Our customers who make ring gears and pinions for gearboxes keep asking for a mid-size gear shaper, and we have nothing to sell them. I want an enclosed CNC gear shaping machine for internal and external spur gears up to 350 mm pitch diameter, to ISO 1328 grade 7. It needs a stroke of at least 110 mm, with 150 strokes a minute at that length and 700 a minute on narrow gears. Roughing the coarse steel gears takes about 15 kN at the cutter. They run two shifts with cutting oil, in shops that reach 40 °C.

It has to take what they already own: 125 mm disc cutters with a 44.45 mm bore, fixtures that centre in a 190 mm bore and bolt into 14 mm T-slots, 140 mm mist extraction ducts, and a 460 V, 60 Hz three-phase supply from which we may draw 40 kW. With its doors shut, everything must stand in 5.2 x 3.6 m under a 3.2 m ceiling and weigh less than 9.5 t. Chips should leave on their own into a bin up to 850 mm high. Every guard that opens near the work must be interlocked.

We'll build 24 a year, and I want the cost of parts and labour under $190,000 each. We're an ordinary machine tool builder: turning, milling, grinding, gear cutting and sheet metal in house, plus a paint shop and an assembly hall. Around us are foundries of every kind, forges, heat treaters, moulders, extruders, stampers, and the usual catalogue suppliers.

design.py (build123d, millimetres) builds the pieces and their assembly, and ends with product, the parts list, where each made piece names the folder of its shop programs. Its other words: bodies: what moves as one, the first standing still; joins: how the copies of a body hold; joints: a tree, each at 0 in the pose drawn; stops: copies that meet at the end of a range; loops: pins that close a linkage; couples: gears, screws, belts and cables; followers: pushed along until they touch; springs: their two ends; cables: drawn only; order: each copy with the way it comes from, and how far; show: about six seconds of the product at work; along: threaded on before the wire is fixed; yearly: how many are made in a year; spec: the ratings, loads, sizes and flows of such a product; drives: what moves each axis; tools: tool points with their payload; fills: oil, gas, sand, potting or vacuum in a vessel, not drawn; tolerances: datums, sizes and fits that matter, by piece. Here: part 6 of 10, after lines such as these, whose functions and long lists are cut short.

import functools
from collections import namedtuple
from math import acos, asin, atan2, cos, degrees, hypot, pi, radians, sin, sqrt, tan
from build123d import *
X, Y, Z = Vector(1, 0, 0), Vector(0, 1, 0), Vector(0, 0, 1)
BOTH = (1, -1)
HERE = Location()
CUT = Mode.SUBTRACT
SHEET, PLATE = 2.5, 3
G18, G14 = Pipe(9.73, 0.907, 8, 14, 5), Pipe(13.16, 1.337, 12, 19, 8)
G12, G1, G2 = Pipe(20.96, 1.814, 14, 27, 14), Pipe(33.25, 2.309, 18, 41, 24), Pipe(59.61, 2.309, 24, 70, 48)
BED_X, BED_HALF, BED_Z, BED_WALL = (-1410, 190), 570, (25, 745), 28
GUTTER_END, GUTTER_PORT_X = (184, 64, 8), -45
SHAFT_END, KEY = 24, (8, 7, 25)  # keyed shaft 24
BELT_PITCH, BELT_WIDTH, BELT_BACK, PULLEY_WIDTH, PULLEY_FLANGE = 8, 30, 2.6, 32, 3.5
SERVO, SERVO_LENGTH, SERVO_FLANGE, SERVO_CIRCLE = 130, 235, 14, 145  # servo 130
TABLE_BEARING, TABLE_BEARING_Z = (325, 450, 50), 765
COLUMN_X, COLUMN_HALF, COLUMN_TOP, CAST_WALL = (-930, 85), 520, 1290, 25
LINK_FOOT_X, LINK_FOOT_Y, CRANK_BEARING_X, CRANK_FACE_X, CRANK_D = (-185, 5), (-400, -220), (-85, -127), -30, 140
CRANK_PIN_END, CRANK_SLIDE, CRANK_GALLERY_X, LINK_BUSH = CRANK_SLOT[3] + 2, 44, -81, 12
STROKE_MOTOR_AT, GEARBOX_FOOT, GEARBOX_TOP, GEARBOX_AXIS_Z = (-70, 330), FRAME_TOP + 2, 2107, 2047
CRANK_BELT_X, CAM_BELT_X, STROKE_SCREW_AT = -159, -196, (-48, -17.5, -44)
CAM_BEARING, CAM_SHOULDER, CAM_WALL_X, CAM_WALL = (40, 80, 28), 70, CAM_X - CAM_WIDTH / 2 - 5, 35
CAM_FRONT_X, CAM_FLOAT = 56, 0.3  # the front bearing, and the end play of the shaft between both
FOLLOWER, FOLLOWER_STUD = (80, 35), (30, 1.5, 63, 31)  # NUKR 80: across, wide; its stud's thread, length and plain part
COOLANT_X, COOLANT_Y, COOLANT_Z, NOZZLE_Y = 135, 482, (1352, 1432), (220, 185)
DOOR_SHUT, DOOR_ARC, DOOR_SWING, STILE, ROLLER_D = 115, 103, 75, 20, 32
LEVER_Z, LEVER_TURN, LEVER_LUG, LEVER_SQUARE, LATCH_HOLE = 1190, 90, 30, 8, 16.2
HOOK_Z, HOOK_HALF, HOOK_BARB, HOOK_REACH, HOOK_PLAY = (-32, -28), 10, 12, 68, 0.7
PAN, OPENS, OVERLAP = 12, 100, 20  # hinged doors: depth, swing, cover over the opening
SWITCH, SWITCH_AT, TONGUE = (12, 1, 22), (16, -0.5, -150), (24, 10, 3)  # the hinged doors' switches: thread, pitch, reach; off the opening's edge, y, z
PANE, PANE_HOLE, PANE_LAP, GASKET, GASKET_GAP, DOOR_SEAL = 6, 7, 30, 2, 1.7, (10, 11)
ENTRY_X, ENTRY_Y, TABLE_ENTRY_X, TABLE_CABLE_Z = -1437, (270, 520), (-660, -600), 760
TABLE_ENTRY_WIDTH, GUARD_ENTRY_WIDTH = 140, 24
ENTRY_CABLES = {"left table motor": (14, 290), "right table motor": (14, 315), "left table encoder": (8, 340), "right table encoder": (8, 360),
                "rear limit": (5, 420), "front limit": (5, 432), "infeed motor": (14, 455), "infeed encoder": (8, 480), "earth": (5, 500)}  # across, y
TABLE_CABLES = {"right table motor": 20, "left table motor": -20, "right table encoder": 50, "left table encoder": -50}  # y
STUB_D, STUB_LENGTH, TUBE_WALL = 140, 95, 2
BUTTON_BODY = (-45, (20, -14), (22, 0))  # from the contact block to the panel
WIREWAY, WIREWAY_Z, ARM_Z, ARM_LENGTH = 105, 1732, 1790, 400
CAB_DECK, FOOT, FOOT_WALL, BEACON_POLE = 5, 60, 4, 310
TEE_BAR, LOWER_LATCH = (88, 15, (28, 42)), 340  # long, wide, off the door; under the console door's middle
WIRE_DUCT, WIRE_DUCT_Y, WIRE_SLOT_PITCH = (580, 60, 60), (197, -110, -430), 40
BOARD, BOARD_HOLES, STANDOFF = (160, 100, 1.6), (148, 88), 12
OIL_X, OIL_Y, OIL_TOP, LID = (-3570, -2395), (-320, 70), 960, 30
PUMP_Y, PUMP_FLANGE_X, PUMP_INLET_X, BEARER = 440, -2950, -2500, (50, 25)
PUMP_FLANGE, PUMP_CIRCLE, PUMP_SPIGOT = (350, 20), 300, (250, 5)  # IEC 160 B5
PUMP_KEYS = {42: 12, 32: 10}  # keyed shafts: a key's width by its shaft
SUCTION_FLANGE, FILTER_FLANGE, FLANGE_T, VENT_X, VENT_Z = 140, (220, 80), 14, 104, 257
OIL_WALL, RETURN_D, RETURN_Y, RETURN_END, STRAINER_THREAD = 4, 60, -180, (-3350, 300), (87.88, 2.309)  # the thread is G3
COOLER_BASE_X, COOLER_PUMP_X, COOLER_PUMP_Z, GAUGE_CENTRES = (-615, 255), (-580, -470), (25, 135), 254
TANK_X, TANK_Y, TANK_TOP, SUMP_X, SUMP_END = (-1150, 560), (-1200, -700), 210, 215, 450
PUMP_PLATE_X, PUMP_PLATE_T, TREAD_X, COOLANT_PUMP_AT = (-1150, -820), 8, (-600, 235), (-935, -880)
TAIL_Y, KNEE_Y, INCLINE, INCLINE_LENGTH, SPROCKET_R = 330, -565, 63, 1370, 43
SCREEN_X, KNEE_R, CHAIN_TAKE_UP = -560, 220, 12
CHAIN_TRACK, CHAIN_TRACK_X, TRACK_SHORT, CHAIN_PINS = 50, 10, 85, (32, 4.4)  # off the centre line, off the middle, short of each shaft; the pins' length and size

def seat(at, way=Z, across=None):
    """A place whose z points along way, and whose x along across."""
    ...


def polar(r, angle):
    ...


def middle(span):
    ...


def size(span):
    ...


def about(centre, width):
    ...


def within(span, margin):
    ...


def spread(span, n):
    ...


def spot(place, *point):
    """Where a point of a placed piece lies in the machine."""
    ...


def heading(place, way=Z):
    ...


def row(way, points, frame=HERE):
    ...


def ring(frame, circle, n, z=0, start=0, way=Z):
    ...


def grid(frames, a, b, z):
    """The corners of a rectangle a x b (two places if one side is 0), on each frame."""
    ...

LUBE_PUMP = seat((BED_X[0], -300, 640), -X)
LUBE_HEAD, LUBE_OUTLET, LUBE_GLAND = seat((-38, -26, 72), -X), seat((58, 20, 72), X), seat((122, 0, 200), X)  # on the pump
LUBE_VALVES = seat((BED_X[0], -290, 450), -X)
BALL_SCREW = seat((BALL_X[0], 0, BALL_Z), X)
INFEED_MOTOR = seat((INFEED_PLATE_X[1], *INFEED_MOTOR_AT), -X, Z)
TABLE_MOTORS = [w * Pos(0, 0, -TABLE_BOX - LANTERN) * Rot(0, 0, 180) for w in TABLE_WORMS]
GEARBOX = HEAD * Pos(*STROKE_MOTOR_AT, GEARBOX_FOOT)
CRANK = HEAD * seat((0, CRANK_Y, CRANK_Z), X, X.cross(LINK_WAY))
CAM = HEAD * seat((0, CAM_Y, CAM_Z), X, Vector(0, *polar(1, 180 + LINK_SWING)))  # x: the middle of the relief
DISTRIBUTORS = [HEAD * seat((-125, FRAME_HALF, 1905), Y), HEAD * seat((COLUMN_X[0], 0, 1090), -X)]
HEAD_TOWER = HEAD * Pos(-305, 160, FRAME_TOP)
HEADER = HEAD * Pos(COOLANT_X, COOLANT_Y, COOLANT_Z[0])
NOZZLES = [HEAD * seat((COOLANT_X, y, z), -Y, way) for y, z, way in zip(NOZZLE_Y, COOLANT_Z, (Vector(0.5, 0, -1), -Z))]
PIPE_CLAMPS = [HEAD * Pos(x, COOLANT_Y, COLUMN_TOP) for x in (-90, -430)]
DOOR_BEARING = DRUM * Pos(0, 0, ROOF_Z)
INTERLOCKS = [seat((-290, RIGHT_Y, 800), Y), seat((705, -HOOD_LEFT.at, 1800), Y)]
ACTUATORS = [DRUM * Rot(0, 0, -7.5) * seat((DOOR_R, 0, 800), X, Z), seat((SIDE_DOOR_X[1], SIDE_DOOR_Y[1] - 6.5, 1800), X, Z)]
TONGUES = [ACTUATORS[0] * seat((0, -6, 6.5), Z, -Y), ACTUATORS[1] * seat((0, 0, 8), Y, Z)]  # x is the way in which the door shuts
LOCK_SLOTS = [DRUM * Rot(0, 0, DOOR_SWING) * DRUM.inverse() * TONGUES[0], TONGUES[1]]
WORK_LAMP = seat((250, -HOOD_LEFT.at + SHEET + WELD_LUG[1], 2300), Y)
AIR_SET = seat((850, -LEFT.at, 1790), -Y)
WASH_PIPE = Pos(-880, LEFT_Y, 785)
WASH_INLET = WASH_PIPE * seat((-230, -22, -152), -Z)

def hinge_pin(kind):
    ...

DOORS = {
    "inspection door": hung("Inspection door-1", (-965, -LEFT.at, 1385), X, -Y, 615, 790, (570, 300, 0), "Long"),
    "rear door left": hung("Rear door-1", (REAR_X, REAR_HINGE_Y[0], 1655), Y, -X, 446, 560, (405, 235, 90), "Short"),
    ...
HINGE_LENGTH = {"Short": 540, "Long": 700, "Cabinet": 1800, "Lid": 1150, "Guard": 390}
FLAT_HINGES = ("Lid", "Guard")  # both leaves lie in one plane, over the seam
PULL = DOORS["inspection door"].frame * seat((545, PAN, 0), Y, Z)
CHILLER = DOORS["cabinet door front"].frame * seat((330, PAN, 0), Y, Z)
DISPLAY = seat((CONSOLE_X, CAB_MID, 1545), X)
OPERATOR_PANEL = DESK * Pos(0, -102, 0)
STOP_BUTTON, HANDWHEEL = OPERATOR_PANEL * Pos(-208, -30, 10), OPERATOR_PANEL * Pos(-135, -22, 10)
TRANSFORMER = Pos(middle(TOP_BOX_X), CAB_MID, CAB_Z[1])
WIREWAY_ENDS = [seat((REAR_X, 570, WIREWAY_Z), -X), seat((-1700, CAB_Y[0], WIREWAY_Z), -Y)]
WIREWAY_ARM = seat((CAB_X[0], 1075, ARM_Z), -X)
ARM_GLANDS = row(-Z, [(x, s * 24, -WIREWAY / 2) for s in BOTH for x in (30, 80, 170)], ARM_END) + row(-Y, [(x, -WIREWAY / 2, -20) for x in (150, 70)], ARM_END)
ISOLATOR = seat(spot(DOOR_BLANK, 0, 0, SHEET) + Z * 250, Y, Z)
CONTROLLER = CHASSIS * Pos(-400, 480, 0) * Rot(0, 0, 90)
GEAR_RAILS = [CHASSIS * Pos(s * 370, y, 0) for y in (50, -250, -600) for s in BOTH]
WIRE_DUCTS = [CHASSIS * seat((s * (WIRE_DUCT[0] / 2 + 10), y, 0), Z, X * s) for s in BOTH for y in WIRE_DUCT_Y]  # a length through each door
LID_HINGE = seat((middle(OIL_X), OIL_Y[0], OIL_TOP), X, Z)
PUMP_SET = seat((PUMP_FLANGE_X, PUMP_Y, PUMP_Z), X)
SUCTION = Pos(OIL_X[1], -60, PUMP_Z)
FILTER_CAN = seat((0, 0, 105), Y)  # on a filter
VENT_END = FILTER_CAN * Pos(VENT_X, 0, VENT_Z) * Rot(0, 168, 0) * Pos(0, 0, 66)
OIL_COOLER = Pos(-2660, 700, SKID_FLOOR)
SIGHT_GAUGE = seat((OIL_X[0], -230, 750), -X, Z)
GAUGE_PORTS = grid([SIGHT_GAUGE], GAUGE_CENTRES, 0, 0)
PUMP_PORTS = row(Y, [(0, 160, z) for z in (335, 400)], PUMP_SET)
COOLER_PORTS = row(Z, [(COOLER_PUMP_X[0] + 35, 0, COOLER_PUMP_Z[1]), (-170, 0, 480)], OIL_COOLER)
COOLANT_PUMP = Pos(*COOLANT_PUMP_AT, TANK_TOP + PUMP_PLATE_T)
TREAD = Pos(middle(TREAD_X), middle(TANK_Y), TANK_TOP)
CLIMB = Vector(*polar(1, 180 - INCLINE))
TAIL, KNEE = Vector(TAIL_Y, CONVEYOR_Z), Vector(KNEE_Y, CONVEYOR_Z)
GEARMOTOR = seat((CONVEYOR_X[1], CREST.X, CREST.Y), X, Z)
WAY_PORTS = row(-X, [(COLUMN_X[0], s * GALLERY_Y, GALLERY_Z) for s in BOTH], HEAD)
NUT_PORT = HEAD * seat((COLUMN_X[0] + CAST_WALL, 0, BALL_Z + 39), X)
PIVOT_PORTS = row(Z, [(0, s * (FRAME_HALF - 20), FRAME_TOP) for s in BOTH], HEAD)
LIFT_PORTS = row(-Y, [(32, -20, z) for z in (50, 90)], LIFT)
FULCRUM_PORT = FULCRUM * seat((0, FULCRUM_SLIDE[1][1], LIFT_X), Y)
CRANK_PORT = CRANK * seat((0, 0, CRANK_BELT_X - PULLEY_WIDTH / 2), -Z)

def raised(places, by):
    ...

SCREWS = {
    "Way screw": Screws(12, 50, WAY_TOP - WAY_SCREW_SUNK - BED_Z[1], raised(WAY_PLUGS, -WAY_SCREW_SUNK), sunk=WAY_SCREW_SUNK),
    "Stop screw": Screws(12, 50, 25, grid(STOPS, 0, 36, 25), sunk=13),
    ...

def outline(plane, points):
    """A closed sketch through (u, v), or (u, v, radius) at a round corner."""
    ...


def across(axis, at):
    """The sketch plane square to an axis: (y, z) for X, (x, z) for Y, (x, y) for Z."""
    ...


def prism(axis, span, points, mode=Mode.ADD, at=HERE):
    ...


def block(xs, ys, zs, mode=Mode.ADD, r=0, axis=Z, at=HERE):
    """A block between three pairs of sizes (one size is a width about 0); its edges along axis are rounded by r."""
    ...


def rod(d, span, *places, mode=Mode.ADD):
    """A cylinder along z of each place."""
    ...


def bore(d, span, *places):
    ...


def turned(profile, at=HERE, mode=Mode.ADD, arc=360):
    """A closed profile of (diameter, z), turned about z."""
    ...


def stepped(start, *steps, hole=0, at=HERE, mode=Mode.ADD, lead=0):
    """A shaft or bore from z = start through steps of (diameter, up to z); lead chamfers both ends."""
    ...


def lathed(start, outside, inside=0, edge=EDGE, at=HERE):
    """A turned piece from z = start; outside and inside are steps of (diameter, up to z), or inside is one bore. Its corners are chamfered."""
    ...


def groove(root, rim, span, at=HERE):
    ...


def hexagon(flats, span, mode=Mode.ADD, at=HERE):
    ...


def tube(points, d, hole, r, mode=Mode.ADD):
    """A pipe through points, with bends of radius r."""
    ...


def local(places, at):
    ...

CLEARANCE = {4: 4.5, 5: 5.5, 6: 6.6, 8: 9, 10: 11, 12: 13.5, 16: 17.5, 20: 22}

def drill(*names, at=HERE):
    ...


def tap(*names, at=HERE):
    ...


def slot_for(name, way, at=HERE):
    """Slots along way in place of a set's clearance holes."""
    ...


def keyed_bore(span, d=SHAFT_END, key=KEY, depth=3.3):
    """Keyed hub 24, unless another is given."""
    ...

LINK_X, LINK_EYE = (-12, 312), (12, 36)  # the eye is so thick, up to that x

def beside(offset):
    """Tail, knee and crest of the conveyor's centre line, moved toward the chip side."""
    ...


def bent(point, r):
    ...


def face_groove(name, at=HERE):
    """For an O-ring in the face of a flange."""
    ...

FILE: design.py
def make_inner_ring(d, outside, width):
    with BuildPart() as inner:
        land, race = d + 0.32 * (outside - d), d + 0.22 * (outside - d)
        stepped(0, (land, width / 4), (race, 3 * width / 4), (land, width), hole=d)
    return inner.part


def make_outer_ring(d, outside, width):
    with BuildPart() as outer:
        stepped(0, (outside, width), lead=0.3)
        race, land = d + 0.22 * (outside - d) + 0.05, d + 0.68 * (outside - d)
        stepped(0, (land, width / 4 + 0.02), (race, 3 * width / 4 - 0.02), (land, width), mode=CUT)
        if d == TABLE_BEARING[0]:
            drill("Table bearing screw", at=Pos(0, 0, TABLE_BEARING_Z))
    return outer.part


def make_flange_bearing():
    with BuildPart() as housing:
        prism(Z, (0, 11), [(-66, 0, 12), (0, -36, 30), (66, 0, 12), (0, 36, 30)])
        rod(58, (0, 26))
        stepped(0, (30.1, 5.95), (47.05, 20.05), (30.1, 26), mode=CUT)
        bore(12, (-11, 0), *local(SCREWS["Door bearing screw"].places, DOOR_BEARING))  # UCFL 204
    return housing.part


def make_bearing_insert():
    with BuildPart() as insert:
        lathed(2, [(30, 6), (47, 20), (30, 33)], 20, 0.5)
        tap("Insert grub", at=DOOR_BEARING)
    return insert.part


def make_roller_stud():
    with BuildPart() as stud:
        stepped(-18, (12, 0), (20, 0.9), (14, 17.1), (20, 19))
    return stud.part


def make_cam_follower():
    with BuildPart() as roller:
        stepped(1, (FOLLOWER[0], FOLLOWER[1] + 1), hole=40.05, lead=1)
    return roller.part


def make_cam_follower_stud():
    with BuildPart() as stud:
        stepped(-FOLLOWER_STUD[2], (FOLLOWER_STUD[0], 0), (53, 0.9), (40, FOLLOWER[1] + 1.1), (53, FOLLOWER[1] + 2))
        hexagon(14, (FOLLOWER[1] - 6, FOLLOWER[1] + 2), CUT)
    return stud.part


def make_union_rotor():
    with BuildPart() as rotor:
        stepped(-G18.length, (G18.d, 7), (12, 14), (18, 22), (12, 30), hole=3)
        hexagon(17, (0, 7))
        bore(3, (0, 7))
    return rotor.part


def make_union_housing():
    with BuildPart() as housing:
        lathed(9, [(28, 44)], [(12.1, 13.95), (18.1, 22.05), (12.1, 30.05), (0, 44)])
        rod(12, (0, 24), seat((0, 0, 37), X))
    return housing.part


def make_link_bush():
    with BuildPart() as bush:
        stepped(-LINK_EYE[0] / 2, (LINK_BUSH + 0.03, LINK_EYE[0] / 2), hole=10.05)
    return bush.part


def make_roller():
    with BuildPart() as roller:
        stepped(1, (ROLLER_D, 17), hole=14.05)
    return roller.part


def make_servo_case():
    half, flat = SERVO / 2, 24
    with BuildPart() as case:  # servo 130
        block(SERVO, SERVO, (-SERVO_FLANGE, 0), r=6)
        prism(Z, (-SERVO_LENGTH, -SERVO_FLANGE), [(flat, -half), (half, -flat), (half, flat), (flat, half), (-flat, half), (-half, flat), (-half, -flat), (-flat, -half)])
        rod(109.97, (0, 6))
        for z, d in ((-205, 34), (-45, 20)):
            stepped(half, (d, half + 12), (d - 6, half + 30), at=seat((0, 0, z), X))
        stepped(-40.05, (32.1, -29.95), (SHAFT_END + 0.1, 6), mode=CUT)
        drill("Infeed motor screw", at=INFEED_MOTOR)
    return case.part


def make_servo_encoder():
    with BuildPart() as encoder:
        prism(Z, (-SERVO_LENGTH - 50, -SERVO_LENGTH), [(*polar(68, 22.5 + 45 * k), 12) for k in range(8)])
        chamfer(encoder.edges().group_by(Axis.Z)[0], 6)
        stepped(60, (28, 76), (22, 92), at=seat((0, 0, -SERVO_LENGTH - 22), X))
    return encoder.part


def keyed_shaft(span, key, d=SHAFT_END):
    rod(d, span)
    block((0, d / 2 + 3), PUMP_KEYS.get(d, KEY[0]), key)


def make_servo_shaft():
    with BuildPart() as shaft:
        keyed_shaft((-40, 55), (20, 52))
        rod(32, (-40, -30))
    return shaft.part


def make_coupling():
    with BuildPart() as coupling:
        stepped(27, (55, 52), (48, 68), (55, 93), hole=SHAFT_END, lead=1)
        keyed_bore((27, 93))
        tap("Coupling grub", at=TABLE_MOTORS[0])
    return coupling.part


def pulley_d(teeth):
    return BELT_PITCH * teeth / pi - 1.37


def make_pulley(teeth, *hub):
    with BuildPart() as pulley:  # 8M
        rod(pulley_d(teeth), about(0, PULLEY_WIDTH))
        bore(5.2, about(0, PULLEY_WIDTH), *ring(HERE, pulley_d(teeth) - 1.6, teeth, start=180 / teeth))
        for s in BOTH:
            rod(pulley_d(teeth) + 2 * PULLEY_FLANGE, (s * (BELT_WIDTH / 2 + 0.2), s * PULLEY_WIDTH / 2))
        keyed_bore(about(0, PULLEY_WIDTH), *hub)
        bore(6, (0, 70), seat((0, 0, 0), Y))
    return pulley.part


def belt_place(a, b):
    return seat(spot(a), heading(a), spot(b) - spot(a))


def make_belt(a, b, teeth=(32, 32)):
    """A closed 8M belt from the pulley at a to the one at b."""
    span = (spot(b) - spot(a)).length
    with BuildPart() as belt:
        for back, mode in ((BELT_BACK, Mode.ADD), (0, CUT)):
            big, small = (pulley_d(n) / 2 + back for n in teeth)
            u, v = polar(1, 90 - degrees(asin((big - small) / span)))
            with BuildSketch():
                with BuildLine():
                    ThreePointArc((big * u, big * v), (-big, 0), (big * u, -big * v))
                    Line((big * u, -big * v), (span + small * u, -small * v))
                    ThreePointArc((span + small * u, -small * v), (span + small, 0), (span + small * u, small * v))
                    Line((span + small * u, small * v), (big * u, big * v))
                make_face()
            extrude(amount=BELT_WIDTH / 2, both=True, mode=mode)
    return belt.part


GEARBOX_OUT = seat((0, 0, GEARBOX_AXIS_Z - GEARBOX_FOOT), -X, Z)


def make_gearbox_case():
    top = GEARBOX_TOP - GEARBOX_FOOT
    with BuildPart() as case:
        block(SERVO, SERVO, (0, top), r=10)
        stepped(40, (40.1, top - 7), (110, top), mode=CUT)  # servo 130 input
        bore(SHAFT_END + 0.1, (0, SERVO / 2), GEARBOX_OUT)
        bore(14, (-3, 0), seat((SERVO / 2, 0, top / 2), X))  # its sunk oil plug
        drill("Stroke motor screw", at=GEARBOX)
    return case.part


def make_gearbox_input():
    with BuildPart() as sleeve:
        stepped(8, (40, 47.9), (34, GEARBOX_TOP - GEARBOX_FOOT - 40))
        keyed_bore((8, 56))
    return sleeve.part


def make_gearbox_output():
    end = STROKE_MOTOR_AT[0] - CAM_BELT_X + PULLEY_WIDTH / 2
    with BuildPart() as shaft:
        keyed_shaft((17.1, end), (74, end - 2))
    return shaft.part


def make_accumulator():
    with BuildPart() as bottle:
        turned([(0, -18), (33.25, -18), (33.25, 0), (60, 0), (60, 50), (170, 70, 50), (170, 390, 60), (36, 410), (36, 450), (0, 450)])
    return bottle.part


def make_coolant_header():
    rise = size(COOLANT_Z)
    runs = {27: [(-640, 0, 0), (0, 0, 0), (0, NOZZLE_Y[0] - COOLANT_Y, 0)], 25: [(0, -45, 0), (0, -45, rise), (0, NOZZLE_Y[1] - COOLANT_Y, rise)]}
    with BuildPart() as header:
        for d, points in runs.items():
            tube(points, d, 0, 22)
        rod(36, about(0, 44), *row(Y, [(0, -48, 0), (0, -205, 0)]))
        for z in (0, rise):
            hexagon(40, (-160, -95), at=seat((0, 0, z), Y))
            block((20, 30), (-135, -30), about(z, 18), r=4, axis=X)  # the ball valve's lever
        stepped(-50, (24, -25), (18, 0), at=Pos(0, -205, 0))
        bore(20, (-14, 0), *local(NOZZLES, HEADER))
        for d, points in runs.items():
            tube(points, d - 9, 0, 22, CUT)
    return header.part


def make_coolant_nozzle():
    bend = 62
    with BuildPart() as hose:
        rod(20, (-12, 0))
        links = [Pos(0, 0, z) for z in (0, 18, 36)] + [Pos(bend, 0, 54) * Rot(0, a, 0) * Pos(-bend, 0, 0) for a in range(0, 119, 17)]
        for link in links:
            turned([(0, 0), (21, 0), (28, 5), (28, 9), (17, 21), (0, 21)], link)
        turned([(0, 15), (22, 15), (10, 40), (0, 40)], links[-1])
        bore(12, (-12, 0))
        for link in links:
            turned([(0, 0), (12, 0), (9, 22), (0, 22)], link, CUT)
        bore(7, (0, 40), links[-1])
    return hose.part


def make_pipe_clamp(cap):
    axis = COOLANT_Z[0] - COLUMN_TOP
    with BuildPart() as clamp:
        block(30, 60, (axis + 0.5, 85) if cap else (0, axis - 0.5), r=4)
        bore(27, (-15, 15), seat((0, 0, axis), X))
        drill("Pipe clamp screw", at=PIPE_CLAMPS[0])
    return clamp.part


def make_shoulder_screw(d, length):
    stud, reach, head, height = {8: (6, 11, 13, 5.5), 16: (12, 18, 24, 11)}[d]
    with BuildPart() as screw:  # ISO 7379
        stepped(-reach, (stud, 0), (d, length), (head, length + height), lead=d / 16)
        hexagon(d / 2, (length + height / 2, length + height), CUT)
    return screw.part


def make_guard_knob():
    with BuildPart() as knob:
        stepped(-5, (4, 0), (8, 6), (16, 10), lead=0.5)
    return knob.part


def make_knurled_knob():
    with BuildPart() as knob:
        stepped(-22, (8, 0), (16, 14), (30, 28), lead=1)
    return knob.part


def make_terminal_box(length, width, depth, screws, at):
    """A sheet-steel box with a lid, on a foot that is longer than it."""
    with BuildPart() as box:
        block(length + 56, width, (0, PLATE), r=5)
        block(length, width, (0, depth - 14), r=5)
        block(length + 6, width + 6, (depth - 14, depth), r=8)
        drill(screws, at=at)
    return box.part


def make_head_tower():
    with BuildPart() as box:
        block(120, 336, (0, PLATE), r=5)
        block(120, 280, (0, 670), r=5)
        block((-66, -60), 270, (20, 660), r=8, axis=X)
        drill("Tower screw", at=HEAD_TOWER)
    return box.part


def make_lube_pump():
    with BuildPart() as pump:  # a worm box on its foot, with the round pump head and the pressure knob on its side
        block((-38, 70), 200, (0, 10), r=8)
        block(76, (-78, 60), (10, 124), r=18, axis=X)
        block(128, 128, (124, 138), r=20)
        turned([(0, 0), (104, 0), (104, 18), (128, 18), (128, 30, 3), (112, 30), (104, 25), (76, 25), (70, 36), (52, 36), (52, 52, 4), (40, 52), (40, 66, 3), (0, 66)], LUBE_HEAD)
        for bolt in ring(LUBE_HEAD, 90, 6, 25, 30):
            hexagon(10, (0, 5), at=bolt)
        for bolt in grid([HERE], 100, 100, 118)[1:]:
            hexagon(13, (0, 6), at=bolt)
        rod(44, (60, 76), seat((0, 0, 72), Y))  # the strainer's bowl
        hexagon(22, (-20, 0), at=LUBE_OUTLET)
        turned([(0, 138), (124, 138), (124, 144), (152, 148), (152, 160), (140, 160), (140, 256), (154, 256), (154, 304, 18), (0, 304)])  # the motor
        with Locations((0, 0, 208)), PolarLocations(72, 24):
            Box(8, 4, 96)  # its cooling ribs
        block((60, 108), 74, (165, 235), r=8, axis=X)
        hexagon(20, (-14, 0), at=LUBE_GLAND)
        for d in (40, 66, 92):
            groove(d, d + 14, (300, 304))  # the fan's grille
        drill("Lube pump screw", at=LUBE_PUMP)
    return pump.part


def make_lube_distributor():
    with BuildPart() as distributor:
        block(64, 76, (0, 30), r=2)
        rod(12, about(0, 84), *row(X, [(0, y, 15) for y in (-16, 0, 16)]))
        drill("Distributor screw", at=DISTRIBUTORS[0])
    return distributor.part


def make_drain_pipe():
    out, drop = 62, 320
    down = seat((0, 0, out), -X)
    with BuildPart() as pipe:
        tube([(0, 0, 24), (0, 0, out), (-38, 0, out)], 42, 26, 24)  # a malleable elbow with a bead at each mouth
        stepped(-GUTTER_END[2], (G1.d, 18), (49, 29), hole=26)
        stepped(33, (49, 44), (G1.d, 54), (44, 66), (G1.d, 84), (44, 96), (G1.d, drop - 6), hole=26, at=down)
        hexagon(55, (66, 84), at=down)  # the union's nut
        bore(26, (66, 84), down)
        stepped(drop - 28, (47, drop - 20), hole=26, at=down)
        hexagon(41, (drop - 20, drop), at=down)  # the cap comes off to flush the gutter
    return pipe.part


def make_conduit_gland():
    with BuildPart() as gland:
        stepped(-12, (32, 0), (40, 38), lead=1)
        hexagon(44, (0, 9))
        bore(24, (-12, 38))
    return gland.part


def make_lube_valves():
    with BuildPart() as valves:
        block(250, 90, (0, 50), r=3)
        for x in (-65, 0, 65):
            block(about(x, 46), 70, (50, 100), r=5)
            bore(9, (96, 100), *grid([Pos(x, 0, 0)], 31, 40, 0))
            for s in BOTH:
                coil = seat((x, 0, 76), Y * s)
                stepped(35, (26, 38), (44, 78), (20, 80), at=coil)
                hexagon(24, (80, 88), at=coil)
                block(about(x, 28), about(s * 58, 28), (94, 128), r=4)  # its plug
                hexagon(16, (72, 84), at=seat((x, 0, 114), Y * s))
        drill("Lube valve screw", at=LUBE_VALVES)
    return valves.part


def hinge_holes(kind):
    name, frame = next(((name, d.frame) for name, d in DOORS.items() if d.hinge == kind), ("Lid", LID_HINGE))
    if HINGE_LENGTH[kind] > 1000:
        slot_for(f"{name} hinge screw", heading(frame), frame)
    else:
        drill(f"{name} hinge screw", at=frame)


def knuckles(kind, first):
    n = round(HINGE_LENGTH[kind] / 60) * 2 + 1
    edges = spread(about(0, HINGE_LENGTH[kind]), n + 1)
    return [Pos(0, 0, middle(edges[k:k + 2])) for k in range(first, n, 2)], about(0, edges[1] - edges[0] - 0.2)


def make_hinge_leaf(kind):
    """The fixed leaf of a continuous hinge, with the pin; two lugs stop a door."""
    pin, span, (places, knuckle) = hinge_pin(kind), about(0, HINGE_LENGTH[kind]), knuckles(kind, 0)
    a, b = (Vector(p).rotate(Axis.Z, OPENS) for p in (((10, -4.5), (14, -4.5)) if kind in FLAT_HINGES else ((4.5, 5.5), (6.5, 5.5))))
    with BuildPart() as eye:
        rod(8, knuckle, Pos(pin))
        block((pin.X - 3, pin.X - 0.5), (1, pin.Y), knuckle)
    with BuildPart() as fixed:
        block((pin.X - 22, pin.X - 0.5), (0, 2), span)
        rod(4, span, Pos(pin))
        with Locations(*places):
            add(eye.part)
        for z in () if kind == "Lid" else within(span, 6):
            prism(Z, about(z, 12), [(-10, -5), (-7, -5), (-7, a.Y - 1), a, b, (-10, b.Y)], at=Pos(pin))
        if kind not in FLAT_HINGES:
            hinge_holes(kind)
    return fixed.part


def make_hinge_flap(kind):
    pin, span, (places, knuckle) = hinge_pin(kind), about(0, HINGE_LENGTH[kind]), knuckles(kind, 1)
    with BuildPart() as eye:
        rod(8, knuckle, Pos(pin))
        block(*(((0.5, 3), (1, pin.Y)) if kind in FLAT_HINGES else ((pin.X, -1), (pin.Y - 1.5, pin.Y + 1.5))), knuckle)
        bore(4.1, knuckle, Pos(pin))
    with BuildPart() as flap:
        block(*(((0.5, 22), (0, 2)) if kind in FLAT_HINGES else ((-2, 0), (2.5, PAN))), span)
        with Locations(*places):
            add(eye.part)
        if kind == "Lid":
            hinge_holes(kind)
    return flap.part


def make_latch_body():
    with BuildPart() as body:
        stepped(-PAN - SHEET + 0.1, (16, 0), (28, 5), hole=9.1)
    return body.part


def make_latch_handle():
    with BuildPart() as handle:
        stepped(-PAN - SHEET, (9, 5.1), (18, 12))
        block(8, 34, (8, 22), r=3.5)
        block(2, 8, (12, 22), CUT)  # the keyway
    return handle.part


def make_tee_handle():
    length, width, span = TEE_BAR
    with BuildPart() as handle:
        prism(Z, span, [(-length / 2, 2 - width / 2, 4), (0, -width / 2 - 3, 40), (length / 2, 2 - width / 2, 4),
                        (length / 2, width / 2 - 2, 4), (0, width / 2 + 3, 40), (-length / 2, width / 2 - 2, 4)])
        fillet(handle.edges().group_by(Axis.Z)[-1], 3)
        stepped(-PAN - SHEET, (9, 5.1), (26, 12), (18, span[0]))
        block(8, 2, (span[1] - 8, span[1]), CUT)  # the keyway
    return handle.part


def make_latch_tongue():
    face = -PAN - SHEET
    with BuildPart() as tongue:  # ramps at its edges and tip draw the door in against its seal
        block((-9, 36), 18, (face - 3, face), r=6)
        for s in BOTH:
            prism(X, (12, 37), [(s * 3, face), (s * 10, face), (s * 10, face - 2.8)], CUT)
        prism(Y, about(0, 20), [(31, face), (37, face), (37, face - 2.8)], CUT)
        rod(8, (face - 5, face))  # the head of its screw
    return tongue.part

def make_lever_rose():
    with BuildPart() as rose:
        turned([(12.1, HOOK_Z[1] + 0.2), (16, HOOK_Z[1] + 0.2), (16, 0), (44, 0), (44, 4), (24, 12), (12.1, 12)])
        turned([(10, 9), (20, 9), (20, 12), (10, 12)], Rot(0, 0, -LEVER_TURN), CUT, LEVER_TURN + LEVER_LUG)  # the lever's lug runs here
    return rose.part


def make_door_lever():
    with BuildPart() as lever:
        block(LEVER_SQUARE, LEVER_SQUARE, (HOOK_Z[0] + 0.3, HOOK_Z[1]), r=0.8)
        turned([(0, HOOK_Z[1]), (12, HOOK_Z[1]), (12, 12), (22, 12), (22, 42, 6), (0, 42)])
        turned([(10, 9.2), (19.6, 9.2), (19.6, 12), (10, 12)], arc=LEVER_LUG)
        prism(Z, (28, 40), [(-14, -14, 10), (115, -6, 5), (115, 6, 5), (-14, 14, 10)])
        bore(6, (HOOK_Z[0], HOOK_Z[0] + 13))
    return lever.part


def make_door_hook():
    throat, tip, barb = -HOOK_REACH, -HOOK_REACH - HOOK_BARB, HOOK_HALF + HOOK_BARB
    with BuildPart() as hook:  # on the lever's square; the barb's slope draws the door shut as it drops behind the keeper
        prism(Z, HOOK_Z, [(HOOK_HALF + 2, -HOOK_HALF, 8), (HOOK_HALF + 2, HOOK_HALF, 8), (throat, HOOK_HALF, 0.5), (throat, HOOK_HALF + HOOK_BARB / 2),
                          (throat - 3, barb, 2), (tip, barb, 4), (tip, -HOOK_HALF, 10)])
        block(LEVER_SQUARE + 0.2, LEVER_SQUARE + 0.2, HOOK_Z, CUT, 0.5)
    return hook.part


def make_door_pull():
    with BuildPart() as pull:
        tube([(-50, 0, 0), (-50, 0, 36), (50, 0, 36), (50, 0, 0)], 10, 0, 18)
        tap("Pull screw", at=PULL)
    return pull.part


def make_interlock(k, nose=0):
    slot = INTERLOCKS[k].inverse() * LOCK_SLOTS[k]
    with BuildPart() as switch:
        block(170, 66, (0, 55), r=5)
        stepped(55, (30, 60), (18, 68))
        if nose:
            rod(18, (-nose, 0))
            block((2, 52), 24, (-3.5, 14), at=slot)  # the head
        block((0, TONGUE[0] + 3), TONGUE[1] + 2, TONGUE[2] + 2, CUT, at=slot)
        bore(7, (51, 55), *grid([HERE], 150, 46, 0))  # its cover's screws
        tap("Work interlock screw", at=INTERLOCKS[0])
    return switch.part


def make_interlock_actuator(k):
    with BuildPart() as actuator:
        block(50, 12, (0, 5), r=3)
        block(26, 12, (0, 8))
        block((-1, TONGUE[0]), *TONGUE[1:], at=ACTUATORS[k].inverse() * TONGUES[k])
        drill("Actuator screw", at=ACTUATORS[k])
    return actuator.part


def make_door_switch():
    with BuildPart() as switch:
        stepped(-SWITCH[2], (SWITCH[0], 14), lead=0.5)
        hexagon(14, (0, 5))
    return switch.part


def make_door_magnet():
    with BuildPart() as magnet:
        block(20, (SWITCH_AT[1] + SHEET - PAN, 6), (-SWITCH[2] - 23, -SWITCH[2] - 3), r=2, axis=Y)
    return magnet.part


def make_door_seal(name):
    d, (width, height) = DOORS[name], DOOR_SEAL
    with BuildPart() as seal:  # drawn at its free height
        for margin, mode in ((2 * SHEET, Mode.ADD), (2 * SHEET + width, CUT)):
            block(within((0, d.width), margin), (PAN - SHEET - height, PAN - SHEET), d.height - 2 * margin, mode, 20 - margin, Y)
    return seal.part


def make_lid_seal():
    with BuildPart() as seal:  # drawn at its free height
        for margin, mode in ((PLATE, Mode.ADD), (PLATE + DOOR_SEAL[0], CUT)):
            block(within(OIL_X, margin), within(OIL_Y, margin), about(OIL_TOP + 4, DOOR_SEAL[1]), mode)
    return seal.part


def make_table_cable_entry():
    with BuildPart() as entry:
        block(TABLE_ENTRY_X, TABLE_ENTRY_WIDTH, (0, 32))
        for name, y in TABLE_CABLES.items():
            bore(ENTRY_CABLES[name][0], TABLE_ENTRY_X, seat((0, y, TABLE_CABLE_Z - BED_Z[1]), X))
    return entry.part


def make_guard_cable_entry():
    with BuildPart() as entry:
        block(GUARD_ENTRY_WIDTH - 0.6, within(ENTRY_Y, 0.5), (0, SHEET), r=3)
        block(36, within(ENTRY_Y, -6), (-15, 0), r=5)
        for d, y in ENTRY_CABLES.values():
            bore(d, (-15, SHEET), Pos(0, y, 0))
    return entry.part


def make_wire_duct():
    length, width, depth = WIRE_DUCT
    with BuildPart() as duct:
        block(length, width, (0, depth))
        block(length, width - 4, (2, depth), CUT)
        with BuildSketch(across(Z, 8)) as gaps, GridLocations(WIRE_SLOT_PITCH, 0, length // WIRE_SLOT_PITCH, 1):
            Rectangle(16, width)
        extrude(gaps.sketch, depth, mode=CUT)
        drill("Wire duct screw", at=WIRE_DUCTS[0])
    return duct.part


def make_earth_stud():
    with BuildPart() as stud:
        stepped(0, (25, 3), (12, 5), (6, 16))
        hexagon(10, (5, 10))
        block((0, 20), 8, (3, 5))
    return stud.part


def make_standoff():
    with BuildPart() as standoff:
        hexagon(7, (0, STANDOFF))
        rod(4, (-6, 0))
        bore(4, (1.5, STANDOFF))
    return standoff.part


def make_work_lamp():
    with BuildPart() as lamp:
        block(590, 50, (0, 5.5), r=5)
        block(530, 50, (0, 50), r=18, axis=X)
        drill("Lamp screw", at=WORK_LAMP)
    return lamp.part


def make_air_set():
    with BuildPart() as unit:
        block((-45, 0), 44, (0, PLATE), r=4)
        block(46, 50, (0, 62), r=5)
        stepped(-130, (14, -110), (42, 0), (34, 70), at=seat((0, 0, 36), Y), lead=3)
        drill("Air set screw", at=AIR_SET)
    return unit.part


def make_wash_pipe():
    with BuildPart() as pipe:
        tube([(1480, -22, 0), (0, -22, 0), (0, -22, -65), (-170, -22, -120), (-420, -22, -105)], 34, 26, 25)
        for x in (410, 1300):
            stepped(x - 15, (43, x + 15), hole=30, at=seat((0, -22, 0), X))
            block(about(x, 30), (-PLATE, 0), (-5, 48))
        for at, way in (((-85, -22, -92.5), (170, 0, 55)), ((-350, -22, -109.2), (250, 0, -15))):
            stepped(-35, (46, -18), (60, 18), (46, 35), hole=30, at=seat(at, way, Y))
        cock = seat((-350, -22, -109.2), -Z)
        stepped(20, (24, 40), (34, 75), (22, 95), at=cock)
        block((-12, 75), (15, 22), about(57, 20), r=5, axis=Y, at=cock)  # the drain cock's lever
        inlet = WASH_PIPE.inverse() * WASH_INLET
        rod(30, (-28, 0), inlet)
        bore(24, (-36, 0), inlet)
        drill("Wash pipe screw", at=WASH_PIPE)
    return pipe.part


def wireway_flange(at):
    block(WIREWAY + 10, WIREWAY + 46, (0, PLATE), r=5, at=at)


def wireway_lid(at, length, *clasps):
    """The lid's lip and its clasps, on the side at a place whose x runs along the duct and whose y is up."""
    block(length, (WIREWAY / 2 - 20, WIREWAY / 2), (0, 1.5), at=at)
    for x in clasps:
        block(about(x, 14), (-15, WIREWAY / 2 - 6), (0, 7), r=3, at=at)


def make_wireway():
    a, b = (spot(end) for end in WIREWAY_ENDS)
    line = [Vector(a.X, a.Y), Vector(a.X - 150, a.Y), Vector(b.X, b.Y - 110), Vector(b.X, b.Y)]

    def run(width):
        ways = [(q - p).normalized() for p, q in zip(line, line[1:])]
        mitres = [Z.cross(u + v) / (1 + u.dot(v)) for u, v in zip(ways[:1] + ways, ways + ways[-1:])]
        return [p + m * (width / 2) for p, m in zip(line, mitres)] + [p - m * (width / 2) for p, m in zip(line, mitres)][::-1]

    with BuildPart() as duct:
        prism(Z, about(WIREWAY_Z, WIREWAY), run(WIREWAY))
        for end in WIREWAY_ENDS:
            wireway_flange(end)
        for share in (0.2, 0.88):
            block(WIREWAY + 16, WIREWAY + 16, 14, at=seat(line[1] + (line[2] - line[1]) * share + Z * WIREWAY_Z, line[2] - line[1], Z))
        for p, q, clasps in zip(line, line[1:], ((), (-30, 60))):
            way = (q - p).normalized()
            wireway_lid(seat((p + q) / 2 + Z * WIREWAY_Z + Z.cross(way) * WIREWAY / 2, Z.cross(way), -way), (q - p).length - 10, *clasps)
        prism(Z, about(WIREWAY_Z, WIREWAY - 4), run(WIREWAY - 4), CUT)
        drill("Wireway screw")
    return duct.part


def make_wireway_arm():
    with BuildPart() as duct:
        wireway_flange(HERE)
        block(WIREWAY, WIREWAY, (0, ARM_LENGTH))
        for z in (190, 290):
            block(WIREWAY + 16, WIREWAY + 16, about(z, 14))
        wireway_lid(WIREWAY_ARM.inverse() * seat(spot(WIREWAY_ARM, 0, 0, 93) - Y * WIREWAY / 2, -Y), 170, -60)
        rod(34, (0, 25), *local(ARM_GLANDS, WIREWAY_ARM))
        bore(22, (-3, 25), *local(ARM_GLANDS, WIREWAY_ARM))
        block(WIREWAY - 4, WIREWAY - 4, (0, ARM_LENGTH - 2), CUT)
        drill("Arm screw", at=WIREWAY_ARM)
    return duct.part


def keys(centres, side, top):
    """Keys that stand on one mat under the panel's face."""
    xs, ys = zip(*centres)
    block((min(xs) - side / 2, max(xs) + side / 2), (min(ys) - side / 2, max(ys) + side / 2), (top - 9, top - 7))
    with BuildSketch(across(Z, top - 7)) as caps:
        with Locations(*centres):
            Rectangle(side, side)
    extrude(caps.sketch, 7)


@functools.cache
def make_display_keys():
    with BuildPart() as pad:
        keys([(134 + 21 * i, -150 + 21 * j) for i in range(4) for j in range(15)], 16, 23)
        keys([(-188 + 22.4 * i, -115) for i in range(12)] + [(x + 5 * i, -146 + 5 * j) for x in (-195, -148) for i in BOTH for j in BOTH], 11, 23)
        block((50, 140), about(-115, 8), (14, 16))
    return pad.part


@functools.cache
def make_display():
    pads = make_display_keys()
    with BuildPart() as unit:
        block(520, 370, (0, 4), r=4)
        block(500, 342, (4, 20), r=6)
        chamfer(unit.edges().group_by(Axis.Z)[-1], 3)
        block(480, 336, (-190, 0), r=5)
        loft([outline(across(Z, z), [(-200 - m, -85 - m), (70 + m, -85 - m), (70 + m, 133 + m), (-200 - m, 133 + m)]) for z, m in ((2, 0), (20, 18))], mode=CUT)
        block((-218, 88), (-125, -105), (19, 20), CUT, 3)  # the soft keys' strip
        block((-218, -112), (-163, -130), (18, 20), CUT, 4)  # the well of the power buttons
        add(pads, mode=CUT)
        drill("Display screw", at=DISPLAY)
    return unit.part


def make_screen():
    with BuildPart() as screen:
        block((-199, 69), (-84, 132), (2, 5), r=8)
    return screen.part


@functools.cache
def make_operator_keys():
    cross = [(x + i, j) for x in (1, 5) for i, j in ((0, 2), (0, 3), (0, 4), (-1, 3), (1, 3))]
    fields = cross + [(3, 1.8), (3, 4.2)] + [(i, j) for i in range(8, 14) for j in (2, 3, 4)] + [(i, 6) for i in range(14) if i not in (3, 7)] + [(i, 0) for i in range(14) if i not in (1, 3, 7)]
    with BuildPart() as pad:
        keys([(-62 + 19 * i, -55 + 18.5 * j) for i, j in fields], 16, 13)
    return pad.part


def make_operator_panel():
    pad = make_operator_keys()
    with BuildPart() as unit:
        block(520, 186, (0, 4), r=4)
        block(500, 158, (4, 10), r=5)
        block(480, 150, (-60, 0), r=5)
        for x in (-84, 203):
            block(about(x, 2), 158, (8, 10), CUT)
        for xs in ((-242, -92), (-76, 197)):
            block(xs, 144, (9, 10), CUT, 3)  # the sunk fields of handwheel and keys
        for at in local([STOP_BUTTON, HANDWHEEL], OPERATOR_PANEL):
            rod(50, (9, 10), Pos(spot(at).X, spot(at).Y))
        block((211, 239), (-68, -16), (9, 10), CUT, 2)  # the flap over the data socket
        block((212, 238), (20, 62), (10, 20), r=3)
        rod(22, (10, 19), Pos(225, 4, 0))
        block(about(225, 3), about(4, 20), (19, 38), r=6, axis=X)  # the key switch
        stepped(9, (40, 12), (24, 30), at=Pos(-208, 40, 0))
        for at in local([STOP_BUTTON, HANDWHEEL], OPERATOR_PANEL):
            stepped(-20, (30, -12), (22, 0), at=at, mode=CUT)
        add(pad, mode=CUT)
        drill("Operator panel screw", at=OPERATOR_PANEL)
    return unit.part


def make_stop_button():
    with BuildPart() as button:
        turned([(0, -20), (30, -20), (30, -12), (22, -12), (22, 2), (24, 2), (24, 18), (40, 18), (40, 34, 8), (0, 34)])
    return button.part


def make_stop_collar():
    with BuildPart() as collar:
        stepped(0, (56, 2), hole=22)
    return collar.part


def make_handwheel():
    with BuildPart() as wheel:
        stepped(-20, (30, -12), (22, 0), (78, 6), (60, 26), lead=1.5)
        rod(12, (26, 46), Pos(-12, -17, 0))
        for k in range(20):
            block((32, 38), 0.8, (5.6, 6), CUT, at=Rot(0, 0, 18 * k))
    return wheel.part


def make_push_button():
    with BuildPart() as button:  # 22 device
        stepped(*BUTTON_BODY, (26, 17), lead=1)
    return button.part


def make_selector_switch():
    with BuildPart() as switch:  # 22 device
        stepped(*BUTTON_BODY, (26, 14), lead=1)
        prism(X, about(0, 7), [(-13, 13), (13, 13), (13, 30, 3), (-13, 26, 3)])
    return switch.part


def make_bezel():
    with BuildPart() as bezel:
        turned([(26, 0), (38, 0), (38, 12, 3), (26, 12)])
    return bezel.part


def make_blanking_plug():
    with BuildPart() as plug:
        stepped(-12, (22, 0), (50, 4), lead=1)
    return plug.part


def make_eye_bolt():
    with BuildPart() as eye:
        stepped(-24, (16, 0), (36, 14))
        with Locations(seat((0, 0, 40), (1, 1, 0), Z)):
            Torus(26, 8)
    return eye.part


def make_beacon():
    with BuildPart() as beacon:
        stepped(-24, (16, 0), (50, 8), (22, BEACON_POLE), (70, BEACON_POLE + 45), (66, BEACON_POLE + 105), (70, BEACON_POLE + 120), lead=2)
    return beacon.part


def make_transformer():
    with BuildPart() as transformer:
        block(420, 300, (0, 6))
        block(420, 110, (6, 340))
        for x in (-140, 0, 140):
            block(about(x, 130), 190, (80, 266), r=35)
        drill("Transformer screw", at=TRANSFORMER)
    return transformer.part


def make_chiller():
    with BuildPart() as chiller:
        block(960, 380, (0, PLATE))
        block(900, 380, (0, 190), r=8, axis=X)
        block(900, (60, 63), (188, 190), CUT)
        bore(150, (175, 190), Pos(-330, 0, 0))
        drill("Chiller screw", at=CHILLER)
    return chiller.part


def make_isolator():
    with BuildPart() as switch:
        block(260, 70, (0, PLATE), r=6)
        block(190, 56, (0, 34), r=10)
        block((-30, 95), 22, (34, 62), r=8)
        drill("Isolator screw", at=ISOLATOR)
    return switch.part


def make_drive_module(width):
    with BuildPart() as module:
        block(430, width, (0, PLATE))
        block(380, width, (0, 270), r=3)
        drill("Amplifier screw", at=CONTROLLER)
    return module.part


def make_switchgear(units):
    """A DIN rail 35 x 7.5 with a row of devices (count, width, height, depth)."""
    with BuildPart() as rail:
        block(560, 35, (0, 7.5))
        block(560, 25, (1, 7.5), CUT)
        x = -250
        for count, width, height, depth in units:
            for _ in range(count):
                block((x, x + width - 2), height, (7.5, depth))
                x += width
        drill("Gear rail screw", at=GEAR_RAILS[0])
    return rail.part


def make_pump_motor():
    with BuildPart() as motor:  # IEC 160L feet
        stepped(-560, (300, -430), (270, -PUMP_FLANGE[1]), (PUMP_FLANGE[0], 0), lead=3)
        rod(PUMP_SPIGOT[0] - 0.03, (0, PUMP_SPIGOT[1]))  # IEC 160 B5 motor
        for k in range(20):
            block((130, 152), 5, (-425, -65), at=Rot(0, 0, 18 * k + 9))
        block(310, (-160, -140), about(-235, 300))
        block(170, (-145, -100), about(-235, 300))
        block(160, (120, 235), (-220, -60), r=10, axis=Y)
        bore(42.1, (-60, PUMP_SPIGOT[1]))
        drill("Pump motor screw", at=PUMP_SET)
        bore(30, (0, 330), *local(SCREWS["Pump motor screw"].places, PUMP_SET))
        bore(18.5, (-SCREWS["Pump screw"].grip, 0), *local(SCREWS["Pump screw"].places, PUMP_SET))
    return motor.part


def make_pump_motor_shaft():
    with BuildPart() as shaft:
        keyed_shaft((-60, 110), (15, 100), 42)
    return shaft.part


def make_oil_pump():
    end = PUMP_INLET_X - PUMP_FLANGE_X
    with BuildPart() as pump:
        recess = PUMP_SPIGOT[1] + 0.5  # IEC 160 B5 bell
        turned([(210, recess), (PUMP_SPIGOT[0], recess), (PUMP_SPIGOT[0], 0), (PUMP_FLANGE[0], 0), (PUMP_FLANGE[0], 16), (230, 16), (190, 190), (0, 190), (0, 180), (170, 180)])
        block(190, 200, (190, end + 20), r=35)
        block(70, (100, 160), (300, 430), r=6)
        stepped(180, (32.1, 239.95), (45.1, 260.05), mode=CUT)
        bore(90, (end, end + 20))
        bore(G1.d, (-G1.length - 4, 0), *local(PUMP_PORTS, PUMP_SET))
        drill("Pump screw", at=PUMP_SET)
    return pump.part


def make_oil_pump_shaft():
    with BuildPart() as shaft:
        keyed_shaft((120, 240), (125, 170), 32)
        rod(45, (240, 260))
    return shaft.part


def make_pump_coupling():
    with BuildPart() as coupling:
        lathed(55, [(85, 100), (95, 130), (85, 175)], [(42, 115), (32, 175)])
        for d, span in ((42, (55, 115)), (32, (115, 175))):
            block((0, d / 2 + 3.3), PUMP_KEYS[d], span, CUT)
        tap("Pump coupling grub", at=PUMP_SET)
    return coupling.part


def make_suction_strainer():
    with BuildPart() as strainer:
        lathed(0, [(105, 25), (130, 250)], [(STRAINER_THREAD[0], 28), (126, 247), (0, 250)])
        for k in range(8):
            block(140, 12, (40, 235), CUT, at=Rot(0, 0, 22.5 * k))
    return strainer.part


def make_suction_line():
    outlet = seat((0, 0, 0), X)
    across_to = PUMP_Y - spot(SUCTION).Y
    with BuildPart() as line:
        tube([(0, 0, 0), (370, 0, 0), (370, across_to, 0), (PUMP_INLET_X - OIL_X[1], across_to, 0)], 89, 78, 80)
        block(SUCTION_FLANGE, SUCTION_FLANGE, (0, FLANGE_T), r=12, at=outlet)
        face_groove("Cover O ring", outlet)
        stepped(70, (110, 100), (132, 200), (110, 240), (122, 265), hole=80, at=outlet)
        rod(STRAINER_THREAD[0], (-50, 0), outlet)
        bore(76, (-50, 14), outlet)
        drill("Suction screw", at=SUCTION)
    return line.part


def vent_cock():
    """Elbow, cock and hose end on the return filter's lid."""
    run = FILTER_CAN * seat((0, 0, VENT_Z), X)
    tube([spot(FILTER_CAN, 0, 0, 220), spot(run), spot(run, 0, 0, VENT_X), spot(VENT_END)], 10, 0, 9)
    hexagon(15, (226, 238), at=FILTER_CAN)
    for span in ((16, 26), (44, 54), (82, 92)):
        hexagon(19 if span[0] > 30 else 15, span, at=run)
    rod(24, (54, 82), run)
    rod(9, (VENT_Z, VENT_Z + 20), FILTER_CAN * Pos(72, 0, 0))
    block((62, 88), 8, (VENT_Z + 20, VENT_Z + 25), r=3, at=FILTER_CAN)
    hexagon(19, (-50, -38), at=VENT_END)
    rod(18, (-38, 0), VENT_END)


def make_oil_filter(at, pipe, ports):
    with BuildPart() as housing:
        block(*FILTER_FLANGE, (0, FLANGE_T), r=8)
        block(90, 80, (FLANGE_T, 50))
        turned([(0, -380), (132, -380, 40), (132, 130), (146, 132), (146, 138), (142, 138), (142, 154), (152, 156), (152, 172, 3), (128, 176), (96, 192, 40), (40, 199),
                (24, 199), (24, 222), (0, 222)], FILTER_CAN)
        for k in range(4):  # the lugs by which the lid is turned, and the star knob that holds the element
            prism(Y, about(0, 16), [(56, 160), (79, 160), (81, 184, 3), (68, 184, 3), (56, 176)], at=FILTER_CAN * Rot(0, 0, 90 * k - 15))
            block((0, 22), 10, (208, 220), r=4, at=FILTER_CAN * Rot(0, 0, 90 * k - 15))
        rod(pipe.flats + 10, (-30, 0), *local(ports, at))
        bore(pipe.d, (-pipe.length - 4, 0), *local(ports, at))
        if len(ports) == 1:
            vent_cock()
            bore(RETURN_D - 2 * TUBE_WALL, (0, 60))
            face_groove("Cap O ring")
        drill("Filter screw", at=at)
    return housing.part


def make_oil_cooler():
    flange, outlet = COOLER_PUMP_X[1], COOLER_PUMP_X[1] - 20
    with BuildPart() as cooler:
        block(COOLER_BASE_X, 110, (0, 5))
        block(440, 110, (0, 480), r=6)
        stepped(flange, (100, flange + 20), (140, -220), at=seat((0, 0, middle(COOLER_PUMP_Z)), X))
        block(COOLER_PUMP_X, 90, COOLER_PUMP_Z, r=12, axis=X)
        tube([(outlet, 0, COOLER_PUMP_Z[1]), (outlet, 0, 200), (-220, 0, 200)], 28, 0, 40)
        turned([(120, 35), (390, 35), (390, 55), (120, 55)], seat((0, 0, 250), Y), CUT)
        for k in range(6):
            block(400, 8, (48, 55), at=seat((0, 0, 250), Y) * Rot(0, 0, 30 * k))
        bore(G1.d, (-G1.length - 4, 0), *local(COOLER_PORTS, OIL_COOLER))
        drill("Cooler screw", at=OIL_COOLER)
    return cooler.part


def make_breather():
    with BuildPart() as breather:
        turned([(0, -18), (33.25, -18), (33.25, 0), (50, 0), (50, 8), (40, 8), (40, 42), (118, 42), (118, 218, 16), (0, 218)])
    return breather.part


def make_filler_cap():
    with BuildPart() as cap:
        turned([(0, -18), (33.25, -18), (33.25, 0), (84, 0), (84, 4), (56, 4), (56, 12), (68, 12), (68, 40, 8), (0, 40)])
    return cap.part


def make_level_switch():
    with BuildPart() as switch:  # a cast head with a screwed cover and a conduit hub on each side
        stepped(-30, (28, -18), (G1.d, 0), (44, 4))
        hexagon(50, (4, 22))
        rod(40, (22, 32))
        prism(Y, (-24, 32), [(-34, 30, 8), (34, 30, 8), (42, 62, 30), (34, 138, 16), (-34, 138, 16), (-42, 62, 30)])
        prism(Y, (-32, -24), [(-30, 35, 8), (30, 35, 8), (37, 62, 30), (30, 133, 13), (-30, 133, 13), (-37, 62, 30)])
        rod(9, (32, 35), *row(-Y, [(s * 21, 0, z) for s in BOTH for z in (46, 121)]))
        for s in BOTH:
            hub = seat((0, 4, 62), X * s)
            rod(34, (30, 50), hub)
            hexagon(22, (50, 57), at=hub)
        rod(16, (138, 146), Pos(-12, 4, 0))  # its lamp
    return switch.part


def make_sight_gauge():
    with BuildPart() as gauge:
        block(290, 40, (0, 18), r=12)
        bore(CLEARANCE[12], (0, 18), *local(GAUGE_PORTS, SIGHT_GAUGE))
    return gauge.part


def make_hollow_screw():
    with BuildPart() as screw:  # it lets the oil into the gauge
        lathed(-35, [(12, 0)], [(5, -6), (0, 0)], 0.6)
        hexagon(19, (0, 7))
        bore(4, about(0, 12), seat((0, 0, -9), X))
    return screw.part


def make_coolant_pump():
    with BuildPart() as pump:
        turned([(0, -190), (150, -190), (150, -130), (90, -120), (90, 0), (220, 0), (220, 12), (140, 12), (140, 90), (165, 95), (165, 335), (178, 335), (178, 385, 14), (0, 390)])
        for d in (40, 70, 100):  # the fan's grille
            groove(d, d + 16, (383, 390))
        block(70, (70, 125), (230, 320), r=6)
        tube([(-60, 0, 45), (-135, 0, 45), (-135, 0, 90)], 42, 0, 26)
        bore(20.1, (-190, 100))
        drill("Coolant pump screw", at=COOLANT_PUMP)
    return pump.part


def make_coolant_pump_rotor():
    with BuildPart() as rotor:
        rod(20, (-188, 100))
    return rotor.part


def make_tread_plate():
    with BuildPart() as plate:
        block(size(TREAD_X), size(TANK_Y), (0, PLATE), r=5)
        with BuildSketch(across(Z, PLATE)):
            with Locations(*[Pos(40 * i - 380, 40 * j - 220) * Rot(0, 0, 45 + 90 * (i + j)) for i in range(20) for j in range(12)]):
                Rectangle(30, 6)
        extrude(amount=1.5)
        drill("Tread screw", at=TREAD)
    return plate.part


def make_sprocket():
    with BuildPart() as sprocket:  # 08B, 20 teeth
        stepped(-15, (46, -3.5), (2 * SPROCKET_R, 3.5), (46, 15))
        bore(8.6, about(0, 7), *ring(HERE, 81.2, 20, start=9))
        keyed_bore((-15, 15))
        bore(6, (0, 30), seat((0, 0, 10), Y))
    return sprocket.part


def make_magnet_chain():
    def loop(r):
        (a, b, c), (d, e, f) = beside(r), beside(-r)
        return [bent(a + X * r, r - 0.05), bent(b, KNEE_R - r), bent(c + CLIMB * r, r - 0.05), bent(f + CLIMB * r, r - 0.05), bent(e, KNEE_R + r), bent(d + X * r, r - 0.05)]

    with BuildPart() as chain:
        prism(X, about(0, CHAIN_PINS[0]), loop(CHAIN_TRACK - 0.5))
        prism(X, about(0, CHAIN_PINS[0]), loop(CHAIN_TRACK - 0.5 - CHAIN_PINS[1]), CUT)
        prism(X, (-8, 8), loop(SPROCKET_R + 9))
        prism(X, (-8, 8), loop(SPROCKET_R), CUT)
        for way, runs in ((Vector(1, 0), (220, 520, 820)), (CLIMB, (300, 600, 900, 1200))):
            for p in (KNEE + way * run for run in runs):
                for s in BOTH:
                    for width, foot in ((16, SPROCKET_R + 8), (140, CHAIN_TRACK + PLATE + 0.5)):
                        block(width, (s * foot, s * (SPROCKET_R + 22)), 40, at=seat((0, p.X, p.Y), (0, way.X, way.Y), X))
    return chain.part


def make_gearmotor():
    with BuildPart() as case:
        block(70, 135, (0, 8), r=8)
        block((-50, 75), 100, (8, 88), r=14)
        stepped(70, (80, 105), (135, 120), (125, 340), (135, 395), at=seat((0, 0, 50), X), lead=5)
        block((250, 320), (-105, -55), (20, 80), r=5)
        stepped(0, (40.1, 39.95), (50.1, 60.05), (40.1, 88), mode=CUT)
        drill("Gearmotor screw", at=GEARMOTOR)
    return case.part


def make_gearmotor_output():
    with BuildPart() as sleeve:
        stepped(4, (40, 40), (50, 60), (40, 88))
        keyed_bore((4, 88))
    return sleeve.part


# ================================================================ Assembly
def at_each(places, piece):
    return [place * piece for place in places]


def hinged(kind):
    return [d.frame for d in DOORS.values() if d.hinge == kind]


def leaves(piece):
    return [d.frame for d in DOORS.values() if d.copy.startswith(piece)]


def backs(*names):
    """Where these sets of screws come out behind the sheet."""
    return [p for s in map(SCREWS.get, names) for p in raised(s.places, -s.grip)]


THRUST_BEARINGS = [BALL_SCREW * Pos(0, 0, z) for z in (-16, -32)]
CRANK_BEARINGS = [CRANK * Pos(0, 0, z) for z in CRANK_BEARING_X]
CAM_BEARINGS = [CAM * Pos(0, 0, z) for z in (CAM_WALL_X - CAM_BEARING[2], CAM_FRONT_X)]
UNION = seat(spot(CRANK_PORT), -X, -Y)
LUBE_FITTINGS = WAY_PORTS + [NUT_PORT] + PIVOT_PORTS + LIFT_PORTS + [FULCRUM_PORT]
